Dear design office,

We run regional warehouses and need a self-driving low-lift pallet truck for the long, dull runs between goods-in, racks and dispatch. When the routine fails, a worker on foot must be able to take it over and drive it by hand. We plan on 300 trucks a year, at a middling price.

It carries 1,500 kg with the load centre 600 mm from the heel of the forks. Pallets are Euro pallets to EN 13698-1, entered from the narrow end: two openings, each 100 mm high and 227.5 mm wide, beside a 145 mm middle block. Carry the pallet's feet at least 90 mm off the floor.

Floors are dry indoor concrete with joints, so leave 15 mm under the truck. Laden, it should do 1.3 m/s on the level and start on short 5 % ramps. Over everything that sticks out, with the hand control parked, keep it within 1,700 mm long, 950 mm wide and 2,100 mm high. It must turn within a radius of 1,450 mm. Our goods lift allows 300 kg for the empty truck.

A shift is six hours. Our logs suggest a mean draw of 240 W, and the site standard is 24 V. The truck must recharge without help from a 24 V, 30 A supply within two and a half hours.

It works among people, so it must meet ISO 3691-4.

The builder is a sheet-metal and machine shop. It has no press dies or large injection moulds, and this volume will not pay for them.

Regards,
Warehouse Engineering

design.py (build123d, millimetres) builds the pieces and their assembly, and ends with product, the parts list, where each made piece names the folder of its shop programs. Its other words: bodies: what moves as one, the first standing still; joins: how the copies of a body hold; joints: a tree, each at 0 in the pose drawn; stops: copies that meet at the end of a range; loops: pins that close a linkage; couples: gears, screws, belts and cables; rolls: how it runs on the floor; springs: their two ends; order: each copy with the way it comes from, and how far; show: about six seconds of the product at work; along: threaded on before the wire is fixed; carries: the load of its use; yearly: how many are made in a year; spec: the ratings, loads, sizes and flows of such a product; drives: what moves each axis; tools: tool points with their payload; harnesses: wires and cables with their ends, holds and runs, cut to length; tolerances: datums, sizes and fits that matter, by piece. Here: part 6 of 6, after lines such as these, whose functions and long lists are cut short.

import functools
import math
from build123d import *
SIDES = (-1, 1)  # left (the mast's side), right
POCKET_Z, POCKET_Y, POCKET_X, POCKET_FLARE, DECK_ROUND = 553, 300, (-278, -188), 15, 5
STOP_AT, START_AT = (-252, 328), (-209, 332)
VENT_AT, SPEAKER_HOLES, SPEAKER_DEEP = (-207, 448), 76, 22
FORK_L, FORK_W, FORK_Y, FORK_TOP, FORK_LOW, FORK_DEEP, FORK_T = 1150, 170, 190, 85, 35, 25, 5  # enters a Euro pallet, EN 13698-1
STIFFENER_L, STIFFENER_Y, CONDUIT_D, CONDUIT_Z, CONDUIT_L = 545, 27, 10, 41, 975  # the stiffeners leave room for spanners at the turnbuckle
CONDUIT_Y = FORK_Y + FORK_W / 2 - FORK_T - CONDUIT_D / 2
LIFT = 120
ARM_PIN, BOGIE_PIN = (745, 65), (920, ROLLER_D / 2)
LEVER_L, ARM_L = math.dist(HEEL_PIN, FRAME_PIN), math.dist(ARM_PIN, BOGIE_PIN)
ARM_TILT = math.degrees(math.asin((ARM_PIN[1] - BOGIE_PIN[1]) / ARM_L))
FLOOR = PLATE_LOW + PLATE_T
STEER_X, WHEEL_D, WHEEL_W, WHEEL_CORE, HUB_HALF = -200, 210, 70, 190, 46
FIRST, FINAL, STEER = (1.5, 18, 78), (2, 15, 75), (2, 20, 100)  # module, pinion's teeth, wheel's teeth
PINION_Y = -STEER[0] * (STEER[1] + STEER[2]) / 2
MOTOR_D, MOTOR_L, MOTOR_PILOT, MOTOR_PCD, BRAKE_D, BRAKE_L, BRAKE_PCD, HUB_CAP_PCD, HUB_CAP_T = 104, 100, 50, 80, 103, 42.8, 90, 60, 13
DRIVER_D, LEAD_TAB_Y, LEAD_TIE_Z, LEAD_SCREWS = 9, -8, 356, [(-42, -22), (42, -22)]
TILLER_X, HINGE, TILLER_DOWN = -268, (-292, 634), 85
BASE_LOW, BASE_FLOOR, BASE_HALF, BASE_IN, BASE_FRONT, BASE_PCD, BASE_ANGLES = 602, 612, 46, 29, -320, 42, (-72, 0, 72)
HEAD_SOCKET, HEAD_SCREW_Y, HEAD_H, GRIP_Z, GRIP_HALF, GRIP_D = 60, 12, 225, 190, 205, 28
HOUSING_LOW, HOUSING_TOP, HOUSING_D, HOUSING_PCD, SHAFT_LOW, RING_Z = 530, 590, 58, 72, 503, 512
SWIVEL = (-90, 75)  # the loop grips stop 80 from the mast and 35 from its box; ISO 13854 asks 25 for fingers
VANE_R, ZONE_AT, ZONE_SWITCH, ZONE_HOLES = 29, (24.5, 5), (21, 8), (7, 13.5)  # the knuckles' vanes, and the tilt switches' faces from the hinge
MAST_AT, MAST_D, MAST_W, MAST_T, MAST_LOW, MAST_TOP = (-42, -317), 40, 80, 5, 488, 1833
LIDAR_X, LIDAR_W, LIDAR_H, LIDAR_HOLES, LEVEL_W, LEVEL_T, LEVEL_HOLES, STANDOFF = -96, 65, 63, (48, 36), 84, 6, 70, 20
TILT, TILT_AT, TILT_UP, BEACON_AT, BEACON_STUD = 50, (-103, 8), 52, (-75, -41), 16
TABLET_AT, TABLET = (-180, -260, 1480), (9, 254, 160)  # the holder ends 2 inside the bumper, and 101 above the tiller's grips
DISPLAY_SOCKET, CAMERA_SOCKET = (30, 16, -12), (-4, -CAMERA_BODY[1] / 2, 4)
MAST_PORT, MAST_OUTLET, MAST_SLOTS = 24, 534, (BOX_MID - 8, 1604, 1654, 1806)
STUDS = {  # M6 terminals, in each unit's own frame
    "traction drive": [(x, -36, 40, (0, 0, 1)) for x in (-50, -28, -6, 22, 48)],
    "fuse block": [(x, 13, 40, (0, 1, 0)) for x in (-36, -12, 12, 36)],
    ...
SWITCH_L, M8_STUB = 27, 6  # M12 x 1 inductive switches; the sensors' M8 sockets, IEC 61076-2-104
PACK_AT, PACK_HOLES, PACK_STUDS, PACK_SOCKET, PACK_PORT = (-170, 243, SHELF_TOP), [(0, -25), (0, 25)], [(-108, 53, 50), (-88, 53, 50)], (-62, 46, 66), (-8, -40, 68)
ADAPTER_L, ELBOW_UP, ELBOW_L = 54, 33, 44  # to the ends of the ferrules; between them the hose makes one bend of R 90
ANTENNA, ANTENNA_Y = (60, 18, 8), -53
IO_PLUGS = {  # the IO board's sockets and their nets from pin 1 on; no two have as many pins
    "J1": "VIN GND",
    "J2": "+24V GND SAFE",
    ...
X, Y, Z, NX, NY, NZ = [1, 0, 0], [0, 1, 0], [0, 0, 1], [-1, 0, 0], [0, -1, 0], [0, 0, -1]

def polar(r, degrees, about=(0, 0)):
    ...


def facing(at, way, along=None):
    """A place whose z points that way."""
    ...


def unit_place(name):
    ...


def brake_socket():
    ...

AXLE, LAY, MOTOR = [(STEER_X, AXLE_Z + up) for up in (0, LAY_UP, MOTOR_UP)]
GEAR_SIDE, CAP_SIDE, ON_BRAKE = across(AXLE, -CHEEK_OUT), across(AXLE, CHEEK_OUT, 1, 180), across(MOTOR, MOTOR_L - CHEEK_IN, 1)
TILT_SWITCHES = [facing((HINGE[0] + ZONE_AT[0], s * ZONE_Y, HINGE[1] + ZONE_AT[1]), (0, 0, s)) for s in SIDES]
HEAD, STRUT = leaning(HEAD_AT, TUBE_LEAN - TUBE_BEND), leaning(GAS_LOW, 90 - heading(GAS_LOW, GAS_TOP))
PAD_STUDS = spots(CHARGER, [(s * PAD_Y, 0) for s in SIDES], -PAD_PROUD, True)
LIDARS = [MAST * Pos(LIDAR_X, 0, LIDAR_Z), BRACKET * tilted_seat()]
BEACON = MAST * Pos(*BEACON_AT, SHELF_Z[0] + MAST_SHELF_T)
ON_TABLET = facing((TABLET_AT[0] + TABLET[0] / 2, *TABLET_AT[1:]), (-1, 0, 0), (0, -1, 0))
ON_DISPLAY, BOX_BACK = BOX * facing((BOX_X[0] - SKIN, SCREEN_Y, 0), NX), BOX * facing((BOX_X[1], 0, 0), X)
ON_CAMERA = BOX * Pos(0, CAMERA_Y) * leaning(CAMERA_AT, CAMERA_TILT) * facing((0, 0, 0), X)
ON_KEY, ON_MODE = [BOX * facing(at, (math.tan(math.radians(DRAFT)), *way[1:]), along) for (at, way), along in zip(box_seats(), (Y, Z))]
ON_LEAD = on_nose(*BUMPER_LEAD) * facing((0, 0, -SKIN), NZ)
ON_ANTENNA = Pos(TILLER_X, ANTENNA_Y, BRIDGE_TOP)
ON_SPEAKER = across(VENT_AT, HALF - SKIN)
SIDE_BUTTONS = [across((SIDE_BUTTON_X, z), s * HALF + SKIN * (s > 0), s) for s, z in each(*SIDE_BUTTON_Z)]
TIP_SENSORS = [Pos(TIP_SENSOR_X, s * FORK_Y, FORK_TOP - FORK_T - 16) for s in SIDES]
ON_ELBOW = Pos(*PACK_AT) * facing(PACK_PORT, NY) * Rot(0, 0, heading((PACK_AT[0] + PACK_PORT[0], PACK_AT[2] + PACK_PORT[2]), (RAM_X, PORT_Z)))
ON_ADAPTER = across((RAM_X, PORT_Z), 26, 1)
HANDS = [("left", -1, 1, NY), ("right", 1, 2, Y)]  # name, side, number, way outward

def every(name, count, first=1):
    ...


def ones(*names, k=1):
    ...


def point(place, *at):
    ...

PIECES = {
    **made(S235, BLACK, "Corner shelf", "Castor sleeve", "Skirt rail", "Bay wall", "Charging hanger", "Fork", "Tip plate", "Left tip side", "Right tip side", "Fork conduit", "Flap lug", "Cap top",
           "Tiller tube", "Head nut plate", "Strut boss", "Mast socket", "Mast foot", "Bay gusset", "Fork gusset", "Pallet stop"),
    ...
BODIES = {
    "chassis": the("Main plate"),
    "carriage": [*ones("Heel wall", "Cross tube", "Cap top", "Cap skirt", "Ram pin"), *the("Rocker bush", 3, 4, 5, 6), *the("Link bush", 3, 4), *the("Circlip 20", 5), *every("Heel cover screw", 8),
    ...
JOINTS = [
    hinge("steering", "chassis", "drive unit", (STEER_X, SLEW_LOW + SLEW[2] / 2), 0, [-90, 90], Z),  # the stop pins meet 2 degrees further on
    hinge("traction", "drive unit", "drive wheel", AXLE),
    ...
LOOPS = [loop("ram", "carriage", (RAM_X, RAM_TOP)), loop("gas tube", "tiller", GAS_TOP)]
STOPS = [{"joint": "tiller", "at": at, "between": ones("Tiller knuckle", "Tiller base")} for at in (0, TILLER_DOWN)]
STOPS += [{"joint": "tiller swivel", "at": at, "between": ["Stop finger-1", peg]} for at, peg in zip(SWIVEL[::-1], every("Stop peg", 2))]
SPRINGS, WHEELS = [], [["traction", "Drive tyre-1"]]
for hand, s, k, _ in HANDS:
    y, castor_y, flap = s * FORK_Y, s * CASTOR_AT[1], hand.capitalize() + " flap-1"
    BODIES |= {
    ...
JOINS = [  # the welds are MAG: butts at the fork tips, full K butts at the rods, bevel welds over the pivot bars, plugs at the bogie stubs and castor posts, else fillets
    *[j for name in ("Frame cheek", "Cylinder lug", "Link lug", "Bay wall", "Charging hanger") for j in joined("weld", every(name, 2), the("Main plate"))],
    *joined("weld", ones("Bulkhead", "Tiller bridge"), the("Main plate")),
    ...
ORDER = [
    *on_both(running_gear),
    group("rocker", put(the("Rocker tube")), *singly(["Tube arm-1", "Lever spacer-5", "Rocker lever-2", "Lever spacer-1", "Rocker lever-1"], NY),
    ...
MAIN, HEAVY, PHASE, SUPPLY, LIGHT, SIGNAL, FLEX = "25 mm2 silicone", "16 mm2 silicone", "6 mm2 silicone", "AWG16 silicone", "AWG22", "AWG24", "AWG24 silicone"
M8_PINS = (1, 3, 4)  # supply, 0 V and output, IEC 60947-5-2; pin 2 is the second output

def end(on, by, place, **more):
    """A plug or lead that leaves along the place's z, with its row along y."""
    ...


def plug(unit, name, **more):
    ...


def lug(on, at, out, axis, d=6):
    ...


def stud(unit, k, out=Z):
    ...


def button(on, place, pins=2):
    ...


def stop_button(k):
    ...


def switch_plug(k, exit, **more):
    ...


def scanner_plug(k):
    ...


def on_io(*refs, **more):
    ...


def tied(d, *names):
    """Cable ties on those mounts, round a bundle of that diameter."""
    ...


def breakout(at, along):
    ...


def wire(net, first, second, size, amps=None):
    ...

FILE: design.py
def wires(nets, first, second, size=SIGNAL, amps=None, pins=(1, 1)):
    """One wire a net, on pins that count up from those given."""
    return [wire(net, f"{first}.{pins[0] + k}", f"{second}.{pins[1] + k}", size, amps) for k, net in enumerate(nets.split())]


def fanned(ref, size, *shares, amps=None):
    """The wires of a socket of the IO board, whose pins go in turn to (end, so many) or (end, these pins). CAN has its twisted pairs; a lamp's line is switched to GND."""
    pins = [f"{name}.{k}" for name, which in shares for k in (which if isinstance(which, tuple) else range(1, which + 1))]
    return [wire(net + ">GND" * net.startswith("LAMP"), f"{ref}.{k + 1}", pin, size, amps) for k, (net, pin) in enumerate(zip(IO_PLUGS[ref].split(), pins)) if not net.startswith("CAN")]


def can(first, a, second, b):
    return {"kind": "2x0.22 twisted pair flex cable", "d": 2.6, "from": first, "to": second,
            "cores": [[net, str(a + k), str(b + k), colour, 0.05] for k, (net, colour) in enumerate((("CANH", "yellow"), ("CANL", "green")))]}


def encoder(first, a, second):
    cores = (("+5V", "brown"), ("GND", "white"), ("DATA+", "green"), ("DATA-", "yellow"))
    return {"kind": "2x2x0.14 twisted pair screened robot cable", "d": 4, "from": first, "to": second, "cores": [[net, str(a + k), str(1 + k), colour, 0.1] for k, (net, colour) in enumerate(cores)]}


def covered(cover, *via):
    return {"via": list(via), "cover": cover}


def single(name, net, size, amps, first, second, *way):
    return {"name": name, "after": "Converter-1", "ends": {"a": first, "b": second}, "runs": [["a", *way, "b"]], "wires": wires(net, "a", "b", size, amps)}


PACK_LUGS = [lug("Power pack-1", point(Pos(*PACK_AT), *at), Z, Y) for at in PACK_STUDS]
PAD_LUGS = [lug(screw, point(place, 0, 0, 0), Z, X, 5) for screw, place in zip(every("Lug screw", 2), PAD_STUDS)]
ENCODER_PAIR = [-200, 128, 538]  # the inline plugs of the traction motor's second encoder and of the brake's loop
HARNESSES = [
    single("Battery plus", "B+", MAIN, 66, stud("battery dock", 1, NX) | {"on": "Dock contact-2"}, stud("fuse block", 2), 145, [-225, 232, 502], [-262, 234, 465]),
    single("Battery minus", "B-", MAIN, 66, stud("battery dock", 0, NX) | {"on": "Dock contact-1"}, stud("return bar", 3), 205, [-230, 208, 508], [-284, 220, 482], [-302, 228, 435]),
    single("Contactor feed", "B+", MAIN, 60, stud("fuse block", 3), stud("main contactor", 1), 125, [-246, 288, 474]),
    single("Traction plus", "POWER", MAIN, 60, stud("main contactor", 2), stud("traction drive", 4, Y), 120, [-196, 300, 462]),
    single("Traction minus", "B-", MAIN, 60, stud("return bar", 2), stud("traction drive", 3), 215, [-294, 200, 455], [-255, 186, 505], [-205, 182, 512]),
    single("Pump plus", "POWER", HEAVY, 50, stud("main contactor", 0, [-1, 0, -1]), PACK_LUGS[1], 135, [-267, 301, 378], [-262, 299, 330]),
    single("Pump minus", "B-", HEAVY, 50, stud("return bar", 4, Y), PACK_LUGS[0], 150, [-294, 286, 401], [-280, 298, 378], [-279, 298, 330]),
    single("Charge link", "B+", PHASE, 30, stud("fuse block", 0), stud("charge relay", 1), 82, [-267, 160, 455]),
    single("Charge plus", "CHARGER", PHASE, 30, stud("charge relay", 0), PAD_LUGS[1], 275, [-283, 110, 448], [-300, 108, 420], [-301, 108, 365], [-318, 60, 305]),
    single("Charge minus", "B-", PHASE, 30, stud("return bar", 0, NY), PAD_LUGS[0], 165, [-309, 122, 394], [-311, 112, 370], [-315, 85, 352], "charge", 155, [-324, -32, 325]) | {"holds": tied(5.6, "charge")},
    single("Safety supply", "+24V GND SAFE", LIGHT, 1.6, on_io("J2")["J2"], plug("safety controller", "supply"), 130, [-205, -212, 408], [-232, -236, 442]),
    single("Left stop", "TEST1 STOP1 TEST2 STOP2", SIGNAL, 0.05, plug("safety controller", "left stop"), stop_button(1), 170, [-275, -275, 465], [-255, -320, 485]),
    single("Bumper", "EDGE1 EDGE2", SIGNAL, 0.05, plug("safety controller", "bumper"), end("Bumper edge-1", "lead", ON_LEAD),
           205, [-294, -160, 440], [-305, -142, 385], [-298, -148, 345], "bumper high", 190, "bumper low", 120, [-290, -145, 66]) | {"after": "Bumper edge-1", "holds": tied(2.8, "bumper high", "bumper low")},
    {"name": "Auxiliary supply", "after": "Converter-1",
     "ends": {"fuse": stud("fuse block", 1, NZ), "return": stud("return bar", 1), "outlet": plug("traction drive", "outlet"), "steering": plug("steering drive", "supply"),
              "converter": plug("converter", "in"), "out": plug("converter", "out"), **on_io("J1")},
     "holds": {**tied(8, "front"), **tied(6, "left front"), "right": breakout([-320, 125, 425], NY), "left": breakout([-323, -122, 415], NY)},
     "runs": [["fuse", 130, [-280, 190, 394], [-285, 160, 418], "right"], ["return", 75, [-311, 168, 427], "right"], ["outlet", 155, [-222, 182, 428], [-250, 160, 436], [-295, 150, 434], "right"],
              covered("braid", "right", 140, [-328, 83, 410], "front", 130, [-328, -83, 402], "left"),
              ["left", 105, [-310, -152, 445], [-286, -145, 462], "steering"], ["left", 110, "left front", 175, [-296, -300, 416], [-262, -330, 444], "converter"],
              ["left front", 205, [-294, -296, 418], [-240, -318, 452], "out", 125, [-205, -312, 446], [-195, -260, 434], "J1"]],
     "wires": [wire("AUX", "fuse.1", "converter.1", SUPPLY, 7), wire("B-", "return.1", "converter.2", SUPPLY, 7), *wires("POWER B-", "outlet", "steering", SUPPLY, 10),
               *wires("VIN GND", "out", "J1", SUPPLY, 5.6), wire("B->GND", "return.1", "out.3", SUPPLY)]},
    {"name": "Traction motor", "after": "Traction drive-1",  # its wires lie loose beside each other, and take the steering in a crook between two ties
     "ends": {"motor": end("Traction motor-1", "lead", Pos(STEER_X, 0, MOTOR[1] + MOTOR_D / 2 - 3)), "brake": end("Brake body-1", "JST PH 2", ON_BRAKE * brake_socket()),
              **{name: stud("traction drive", k) for k, name in enumerate("UVW")}, "feedback": plug("traction drive", "feedback"),
              "encoder": {"by": "JST SM 6", "at": ENCODER_PAIR, "out": NY, "row": Z, "mates": "Main.encoder"}},
     "holds": {**tied(14, "traction"), "neck": {"tie": "Lead bracket-1", "at": [STEER_X, 0, LEAD_TIE_Z], "along": Z}},
     "runs": [["motor", 39, "neck"], ["brake", 146, [-208, 104, 323], [-216, 90, 323], [-201, 50, 325], [-200, 22, 330], "neck"],
              ["neck", 340, [-200, -4, 425], [-190, -42, 475], [-178, -66, 510], [-165, -32, 532], "traction"],
              ["traction", 87, [-178, 102, 510], "U"], ["traction", 115, [-172, 118, 520], "V"], ["traction", 140, [-174, 135, 524], "W"],
              ["traction", 160, [-175, 90, 503], [-208, 88, 472], [-218, 102, 438], "feedback"], ["traction", 82, "encoder"]],
     "wires": [*[wire(name, f"motor.{k + 1}", f"{name}.1", PHASE, 45) for k, name in enumerate("UVW")],
               wire("RELEASE", "feedback.5", "encoder.5", FLEX), wire("BRAKE+", "encoder.6", "brake.1", FLEX), wire("BRAKE-", "brake.2", "feedback.6", FLEX)],
     "cables": [encoder("motor", 4, "feedback"), encoder("motor", 8, "encoder")]},
    {"name": "Steering motor", "after": "Converter-1",
     "ends": {"motor": end("Steering motor-1", "lead", facing((*polar(29.5, 225, (STEER_X, PINION_Y)), FLOOR + 90), (-1, -1, 0))),
              "phases": plug("steering drive", "phases"), "feedback": plug("steering drive", "feedback"), "safety": plug("safety controller", "angle")},
     "runs": [["motor", 110, [-250, -160, 452], [-276, -150, 428], "phases"], ["motor", 100, [-250, -156, 464], [-278, -142, 446], "feedback"], ["motor", 90, [-245, -175, 460], "safety"]],
     "wires": wires("U V W", "motor", "phases", SUPPLY, 10), "cables": [encoder("motor", 4, "feedback"), encoder("motor", 8, "safety")]},
    {"name": "Main", "after": "Converter-1",
     "ends": {**on_io("J3", "J4", "J8"), **{name: plug("safety controller", name) for name in ("right stop", "right scanner", "outputs", "drives", "speed")},
              "encoder": {"by": "JST SM 6", "at": ENCODER_PAIR, "out": Y, "row": Z, "mates": "Traction motor.encoder"},
              "steering": plug("steering drive", "signals"), "traction": plug("traction drive", "signals"), "relay": plug("charge relay", "coil"), "contactor": plug("main contactor", "coil"),
              "battery": plug("battery dock", "signals"), "pack": end("Power pack-1", "Micro-Fit 2x2", Pos(*PACK_AT) * Pos(*PACK_SOCKET)), "scanner": scanner_plug(2), "stop": stop_button(2),
              "start": button("Start button-2", Pos(*START_AT, POCKET_Z)), "call": button("Yellow button-3", SIDE_BUTTONS[2]), "reset": button("Reset button-1", SIDE_BUTTONS[3]),
              "speaker": end("Speaker-1", "JST XH 3", ON_SPEAKER * Pos(0, 0, SPEAKER_DEEP)), "lamp": {"board": "Lamp board-2", "ref": "J1"}},
     "holds": {**tied(12, "top 1", "top 2", "top 3", "top 4"), "board": breakout([-190, -170, 566], [1, 1, 0]), "safety": breakout([-266, -208, 485], Z), "drive": breakout([-228, 145, 480], NZ),
               "side": breakout([-195, 295, 520], NZ), "bay": breakout([-262, 316, 340], NZ)},
     "runs": [["J3", 41, [-186, -182, 553], "board"], ["J4", 60, [-192, -195, 555], "board"], ["J8", 90, [-198, -212, 556], "board"],
              ["right stop", 68, "safety"], ["right scanner", 60, "safety"], ["outputs", 66, "safety"], ["drives", 60, "safety"], ["speed", 76, "safety"],
              ["steering", 115, [-280, -160, 478], [-272, -192, 464], "safety"], ["top 3", 150, [-160, 148, 560], [-182, 166, 546], "encoder"],
              covered("braid", "safety", 140, [-242, -203, 547], "board", 60, "top 1", 128, "top 2", 130, "top 3", 143, "top 4", 88, [-175, 285, 556], "side"),
              ["top 3", 150, [-190, 145, 562], [-222, 146, 525], "drive"], ["drive", 90, [-220, 152, 425], "traction"], ["drive", 60, "relay"], ["top 3", 140, [-185, 160, 556], [-205, 185, 544], "battery"],
              ["side", 115, [-225, 312, 482], "stop"], ["side", 100, [-203, 318, 485], "start"], ["side", 90, [-165, 312, 485], "call"], ["side", 125, [-175, 315, 450], "reset"],
              ["side", 95, [-207, 325, 462], "speaker"], ["side", 110, [-226, 325, 470], "contactor"], ["side", 145, [-225, 275, 482], [-270, 250, 492], "lamp"],
              covered("braid", "side", 225, [-225, 300, 480], [-265, 314, 445], [-271, 310, 378], "bay"), ["bay", 75, [-245, 312, 322], [-234, 294, 328], "pack"], ["bay", 85, "scanner"]],
     "wires": [*fanned("J4", SIGNAL, ("outputs", (5,)), ("pack", (2, 3)), ("relay", 2)), wire("LIFT+", "outputs.6", "pack.1", SIGNAL),
               *fanned("J8", SIGNAL, ("call", 2), ("start", 2), ("lamp", 2), ("speaker", 3)), *wires("TEST1 STOP3 TEST2 STOP4", "right stop", "stop"), *wires("TEST1 RESET", "right stop", "reset", pins=(5, 1)),
               *wires("+24V FIELD3 GND FIELD4 SET1 SET2 SET3 SET4", "right scanner", "scanner", amps=0.15), *wires("COIL+ COIL- TEST1 MIRROR", "outputs", "contactor", amps=0.2),
               *wires("STO+ STO- +24V GND", "drives", "traction", amps=0.2, pins=(1, 3)), *wires("STO+ STO- +24V GND", "drives", "steering", amps=0.2, pins=(5, 3)),
               *wires("RELEASE BRAKE+", "encoder", "drives", pins=(5, 11))],
     "cables": [can("J3", 1, "steering", 1), can("steering", 7, "drives", 9), can("J3", 3, "traction", 1), can("traction", 7, "battery", 1), encoder("encoder", 1, "speed")]},
    {"name": "Left buttons", "after": "Converter-1",
     "ends": {**on_io("J7"), "upper": button("Yellow button-1", SIDE_BUTTONS[0]), "lower": button("Yellow button-2", SIDE_BUTTONS[1]),
              "start": button("Start button-1", Pos(START_AT[0], -START_AT[1], POCKET_Z)), "lamp": {"board": "Lamp board-1", "ref": "J1"}},
     "holds": {"side": breakout([-195, -280, 465], NY)},
     "runs": [covered("braid", "J7", 47, "side"), ["side", 85, [-165, -315, 480], "upper"], ["side", 90, [-168, -322, 445], "lower"], ["side", 100, [-205, -322, 480], "start"],
              ["side", 155, [-222, -298, 478], [-255, -245, 489], "lamp"]],
     "wires": fanned("J7", SIGNAL, ("upper", 2), ("lower", 2), ("start", 2), ("lamp", 2))},
    {"name": "Lower", "after": "Converter-1",
     "ends": {**on_io("J5", "J6", "J10", fitted_in_place=True), "safety": plug("safety controller", "left scanner"), "tips": plug("safety controller", "tips"), "scanner": scanner_plug(1),
              "computer": plug("computer", "supply"), "switch": plug("network switch", "supply"), "down": switch_plug(3, exit=NX), "up": switch_plug(4, exit=NX),
              **{f"flap {k}": switch_plug(k, exit=Z, fitted_in_place=True) for k in (1, 2)},
              **{f"eye {k}": end(f"Tip sensor-{k}", "M8 4", TIP_SENSORS[k - 1] * facing((-14 - M8_STUB, 0, 8), NX), fitted_in_place=True) for k in (1, 2)}},
     "holds": {**tied(7.6, "left bay", "loop"), **tied(6.2, "heel"), **tied(4.5, "left heel", "middle heel", "right heel"), **tied(4.4, "tip 1", "tip 2"),
               "above": breakout([-215, -258, 392], NZ), "below": breakout([-215, -258, 358], NZ), **{f"fork {k}": breakout([-16, s * 240, 159], Y) for _, s, k, _ in HANDS}},
     "runs": [["J5", 115, [-195, -200, 398], [-210, -245, 408], "above"], ["J6", 70, [-200, -245, 412], "above"], ["J10", 120, [-198, -205, 422], [-215, -250, 418], "above"],
              ["safety", 120, [-255, -272, 452], [-225, -266, 428], "above"], ["tips", 85, [-240, -276, 438], [-222, -266, 418], "above"],
              covered("braid", "above", 36, "below", 80, [-220, -232, 338], "left bay", 140, [-160, -205, 325], [-150, -176, 285], "loop"),
              ["below", 80, "computer"], ["below", 120, [-208, -305, 322], "switch"], ["below", 140, [-255, -305, 295], "scanner"],
              ["loop", 95, [-50, -155, 270], "down"], ["loop", 135, [-75, -168, 300], [-45, -155, 352], "up"],
              covered("spiral", "loop", 160, [-78, -160, 262], [-45, -145, 215], "heel"),
              ["heel", 135, [-14, -75, 190], [-14, -105, 162], "left heel", 95, "fork 1"], ["heel", 145, "middle heel", 145, [-13, 47, 160], "right heel", 110, "fork 2"],
              *[run for _, s, k, _ in HANDS for run in (
                  [f"fork {k}", 145, [-20, s * 270, 156], [-22, s * 280, 190], [-30, s * 270, 212], f"flap {k}"],
                  covered("sleeve", f"fork {k}", 1275, [-50, s * 265, 140], [-52, s * 265, 80], *[[x, s * CONDUIT_Y, CONDUIT_Z] for x in range(-25, CONDUIT_L + 1, 25)], f"tip {k}", 75, f"eye {k}"))]],
     "wires": [*fanned("J5", SIGNAL, ("down", M8_PINS), ("up", M8_PINS)), *fanned("J6", LIGHT, ("computer", 4), ("switch", 2), amps=1.1),
               *fanned("J10", FLEX, ("flap 1", M8_PINS), ("eye 1", M8_PINS), ("flap 2", M8_PINS), ("eye 2", M8_PINS)), *[wire(f"CLEAR{k}", f"tips.{k}", f"eye {k}.2", FLEX) for k in (1, 2)],
               *wires("+24V FIELD1 GND FIELD2 SET1 SET2 SET3 SET4", "safety", "scanner", amps=0.15)],
     "cables": [can("J6", 3, "computer", 3)]},
    {"name": "Tiller", "after": "Strut pin circlip-1",
     "ends": {**on_io("J9"), "head": end("Tiller head-1", "JST PH 8", HEAD * facing((0, 0, HEAD_SOCKET), NZ), fitted_in_place=True), "centre": switch_plug(5, exit=NY),
              "reader": end("Tiller encoder reader-1", "lead", facing((TILLER_X, 45, RING_Z), NZ)), "safety": plug("safety controller", "tiller", fitted_in_place=True),
              **{f"tilt {k}": end(f"Tilt switch-{k}", "lead", at * facing((sum(ZONE_HOLES) / 2, -ZONE_SWITCH[1] / 2, 0), NY, Z)) for k, at in enumerate(TILT_SWITCHES, 1)}},
     "holds": {**tied(7.4, "bridge"), "fork": breakout([-240, -132, 418], Y), "base": breakout([TILLER_X, 0, BASE_FLOOR - 2], Z)},
     "runs": [covered("braid", "J9", 110, [-195, -168, 442], [-228, -158, 422], "fork", 100, [-239, -98, 420], [-245, -72, 424], "bridge"), ["safety", 60, [-250, -158, 438], "fork"],
              ["bridge", 90, [-300, -58, 415], "centre"], ["bridge", 190, [-305, -40, 438], [-285, 30, 468], "reader"],
              covered("sleeve", "bridge", 250, [-298, -45, 440], [-270, -5, 470], [TILLER_X, 0, SHAFT_LOW], "base"),
              *[["base", 37, [-261, s * 2, 628], f"tilt {k}"] for _, s, k, _ in HANDS],
              covered("sleeve", "base", 600, [-289, 10, 665], [-272, 14, 815], [-262, 5, 965], [-264, 0, 1060], "head")],
     "wires": [*fanned("J9", FLEX, ("head", 4), ("reader", 3), ("centre", M8_PINS)), *wires("TEST1 TEST2 BELLY1 BELLY2", "safety", "head", FLEX, pins=(1, 5)),
               *wires("TEST1 GND TILT1", "safety", "tilt 1", FLEX, 0.02, (5, 1)), *wires("TEST2 GND TILT2", "safety", "tilt 2", FLEX, 0.02, (8, 1)),
               *wires("+5S GND ANGLE2", "safety", "reader", FLEX, 0.05, (11, 4))],
     "cables": [can("J9", 3, "head", 3)]},
    {"name": "Mast", "after": "Mast grommet-5",
     "ends": {**on_io("J11", fitted_in_place=True), "display": end("Display-1", "JST XH 4", ON_DISPLAY * facing(DISPLAY_SOCKET, NZ)), "key": button("Key switch-1", ON_KEY, 6),
              "mode": button("Mode button-1", ON_MODE, 4), "safety": plug("safety controller", "mode"), "ignition": plug("converter", "ignition", keyed="label"),
              "beacon": end("Beacon foot-1", "lead", BEACON * facing((0, 0, -BEACON_STUD), NZ)), "cradle": end("Tablet cradle-1", "lead", ON_TABLET * facing((TABLET_AT[1] - MAST_AT[1] + 33, 34, -7), NZ))},
     "holds": {**tied(7.6, "mast", "box"), "foot": breakout([-168, -284, 538], X), "port": breakout([-42, -305, 1290], Z), "shelf": breakout([-80, -322, 1604], NX)},
     "runs": [["J11", 75, [-192, -262, 520], "foot"], ["safety", 180, [-245, -268, 490], [-210, -286, 535], "foot"], ["ignition", 175, [-206, -340, 450], [-205, -300, 505], "foot"],
              covered("braid", "foot", 45, "mast", 860, [-66, -301, MAST_OUTLET], [-42, -302, 570], "port", 80, [-60, -313, 1327], "box"),
              ["box", 85, [-68, -256, 1338], [-66, -262, 1320], "display"], ["box", 85, [-76, -240, 1335], "key"], ["box", 95, "mode"],
              covered("sleeve", "port", 355, [-42, -308, 1570], [-60, -317, 1604], "shelf"), ["shelf", 70, [-105, -350, 1598], "beacon"], ["shelf", 150, [-105, -342, 1580], [-140, -350, 1520], "cradle"]],
     "wires": [*fanned("J11", SIGNAL, ("display", 4), ("key", 2), ("mode", 2), ("beacon", 2), ("cradle", 2)), *wires("WAKE+ WAKE", "ignition", "key", pins=(1, 3)),
               *wires("TEST1 KEY2", "safety", "key", pins=(1, 5)), *wires("TEST2 MODE2", "safety", "mode", pins=(3, 3))],
     "cables": [can("J11", 3, "display", 3)]},

    {"name": "Ethernet", "after": "Mast grommet-5",
     "ends": {**{f"port {k}": plug("network switch", f"port {k}", fitted_in_place=True, keyed="any port serves") for k in (2, 3, 4)},
              "camera": end("Pallet camera-1", "JST PH 8", ON_CAMERA * facing(CAMERA_SOCKET, NY, Z), fitted_in_place=True),
              **{name: end(f"Lidar-{k + 1}", "lead", LIDARS[k] * facing((LIDAR_W / 2, 0, 12), X)) for k, name in enumerate(("top lidar", "tilted lidar"))}},
     "holds": {**tied(8, "network low", "network high"), "box": breakout([-38, -328, 1270], Z), "shelf": breakout([-36, -326, 1600], Z)},
     "runs": [["port 2", 85, "network low"], ["port 3", 100, "network low"], ["port 4", 120, "network low"],
              ["network low", 320, [-232, -322, 352], [-230, -285, 345], [-224, -269, 378], [-215, -275, 470], [-175, -282, 508], "network high"],
              ["network high", 870, [-100, -318, 520], [-66, -333, MAST_OUTLET], [-36, -333, 575], "box", 340, "shelf", 275, [-34, -320, 1770], [-62, -317, 1806], "top lidar"],
              ["box", 180, [-42, -326, 1310], [-62, -320, 1327], [-76, -290, 1326], [-78, -262, 1331], "camera"], ["shelf", 175, [-60, -320, 1654], [-74, -335, 1680], [-74, -328, 1712], "tilted lidar"]],
     "cables": [{"kind": "Cat6 slim cable", "d": 3.8, "from": f"port {k}", "to": name, "amps": 0.3} for k, name in ((2, "camera"), (3, "tilted lidar"), (4, "top lidar"))]},
    {"name": "Patch", "after": "Converter-1", "ends": {"computer": plug("computer", "network"), "switch": plug("network switch", "port 1", keyed="any port serves")},
     "runs": [["computer", 150, [-180, -296, 345], "switch"]], "cables": [{"kind": "Cat6 slim cable", "d": 3.8, "from": "computer", "to": "switch", "amps": 0.05}]},
    {"name": "Antenna lead", "after": "Converter-1",
     "ends": {"computer": end("Computer-1", "SMA", unit_place("computer") * Pos(*STUDS["computer"][0][:3]) * Pos(0, 0, 8)),
              "antenna": end("Antenna-1", "lead", ON_ANTENNA * facing((0, -ANTENNA[1] / 2, ANTENNA[2] / 2), NY))},
     "runs": [["computer", 400, [-232, -256, 345], [-225, -256, 385], [-232, -235, 490], [-266, -140, 548], "antenna"]], "cables": [{"kind": "RG174 coax", "d": 2.8, "from": "computer", "to": "antenna"}]},
    {"name": "Lift hose", "after": "Hose adapter-1",
     "ends": {"pack": end("Hose elbow-1", "fitting", ON_ELBOW * facing((ELBOW_L, 0, ELBOW_UP), X)), "cylinder": end("Hose adapter-1", "fitting", ON_ADAPTER * Pos(0, 0, ADAPTER_L))},
     "runs": [["pack", 142, "cylinder"]], "cables": [{"kind": "hydraulic hose 10x5, 250 bar", "d": 10, "from": "pack", "to": "cylinder"}]},
]


def lifted(stroke):
    """The lift at that stroke, with the bogies level on the floor."""
    swing = math.degrees(math.asin((ARM_PIN[1] - BOGIE_PIN[1] + stroke) / ARM_L)) - ARM_TILT
    return {"lift": stroke, "left bogie": -swing, "right bogie": -swing}


PAYLOAD, LOAD_CENTRE = 1500, 600
product = {
    "name": "Autonomous pallet truck robot",
    "yearly": 300,
    "pieces": PIECES,
    "bodies": BODIES,
    "joins": JOINS,
    "joints": JOINTS,
    "loops": LOOPS,
    "stops": STOPS,
    "springs": SPRINGS,
    "couples": [
        {"follows": "layshaft", "drive": "traction", "ratio": -FINAL[2] / FINAL[1], "between": ones("Layshaft", "Final gear")},
        {"follows": "traction rotor", "drive": "layshaft", "ratio": -FIRST[2] / FIRST[1], "between": ones("Motor pinion", "First gear")},
        {"follows": "steering pinion", "drive": "steering", "ratio": -STEER[2] / STEER[1], "between": ones("Steering pinion", "Steering gear")},
    ],
    "drives": [
        {"joint": "traction", "by": ones("Traction motor", "Traction rotor"), "rated": 65, "peak": 190, "speed": 820, "brake": True},
        {"joint": "steering", "by": ones("Steering motor", "Steering motor shaft"), "rated": 108, "peak": 300, "speed": 90},
        {"joint": "lift", "by": ones("Cylinder barrel", "Cylinder ram"), "rated": 18000, "peak": 19000, "speed": 20},  # the relief valve's 160 bar, less the seals' drag
    ],
    "tools": [{"on": fork, "at": [LOAD_CENTRE, s * FORK_Y, FORK_TOP], "payload_kg": PAYLOAD / 2} for fork, s in zip(every("Fork", 2), SIDES)],
    "carries": [{"on": every("Fork", 2), "newtons": round(PAYLOAD * 9.81)}],
    "rolls": {"along": X, "wheels": WHEELS},
    "harnesses": HARNESSES,
    "tolerances": {"together": [["Gear cheek", "Gear case"], ["Gear cheek", "Steering gear"], ["Cheek hanger", "Steering gear"], ["Cheek hanger", "Outer cheek"], ["Mast", "Mast socket"]]},
    "order": ORDER,
    "show": [
        {"move": {"roll": 600}, "seconds": 1.2},
        *[{"move": lifted(LIFT * k / 4), "seconds": 0.3, "steady": True} for k in (1, 2, 3, 4)],
        {"move": {"roll": 0}, "seconds": 1.2},
        {"move": {"tiller": 50}, "seconds": 0.6},
        {"move": {"steering": 90, "tiller swivel": SWIVEL[1]}, "seconds": 0.9},
        {"move": {"steering": 0, "tiller swivel": 0, "tiller": 0}, "seconds": 0.9},
        *[{"move": lifted(LIFT * k / 4), "seconds": 0.25, "steady": True} for k in (3, 2, 1, 0)],
    ],
    "spec": {
        "size": [1515, None, 1860], "grams": 240000, "volts": 24, "watts": 240, "run_hours": 6,
        "flows": [{"of": "oil", "bar": 160, "in": point(ON_ELBOW, 0, 0, -10), "out": point(ON_ADAPTER, 0, 0, -10), "bore": 4}],
    },
}
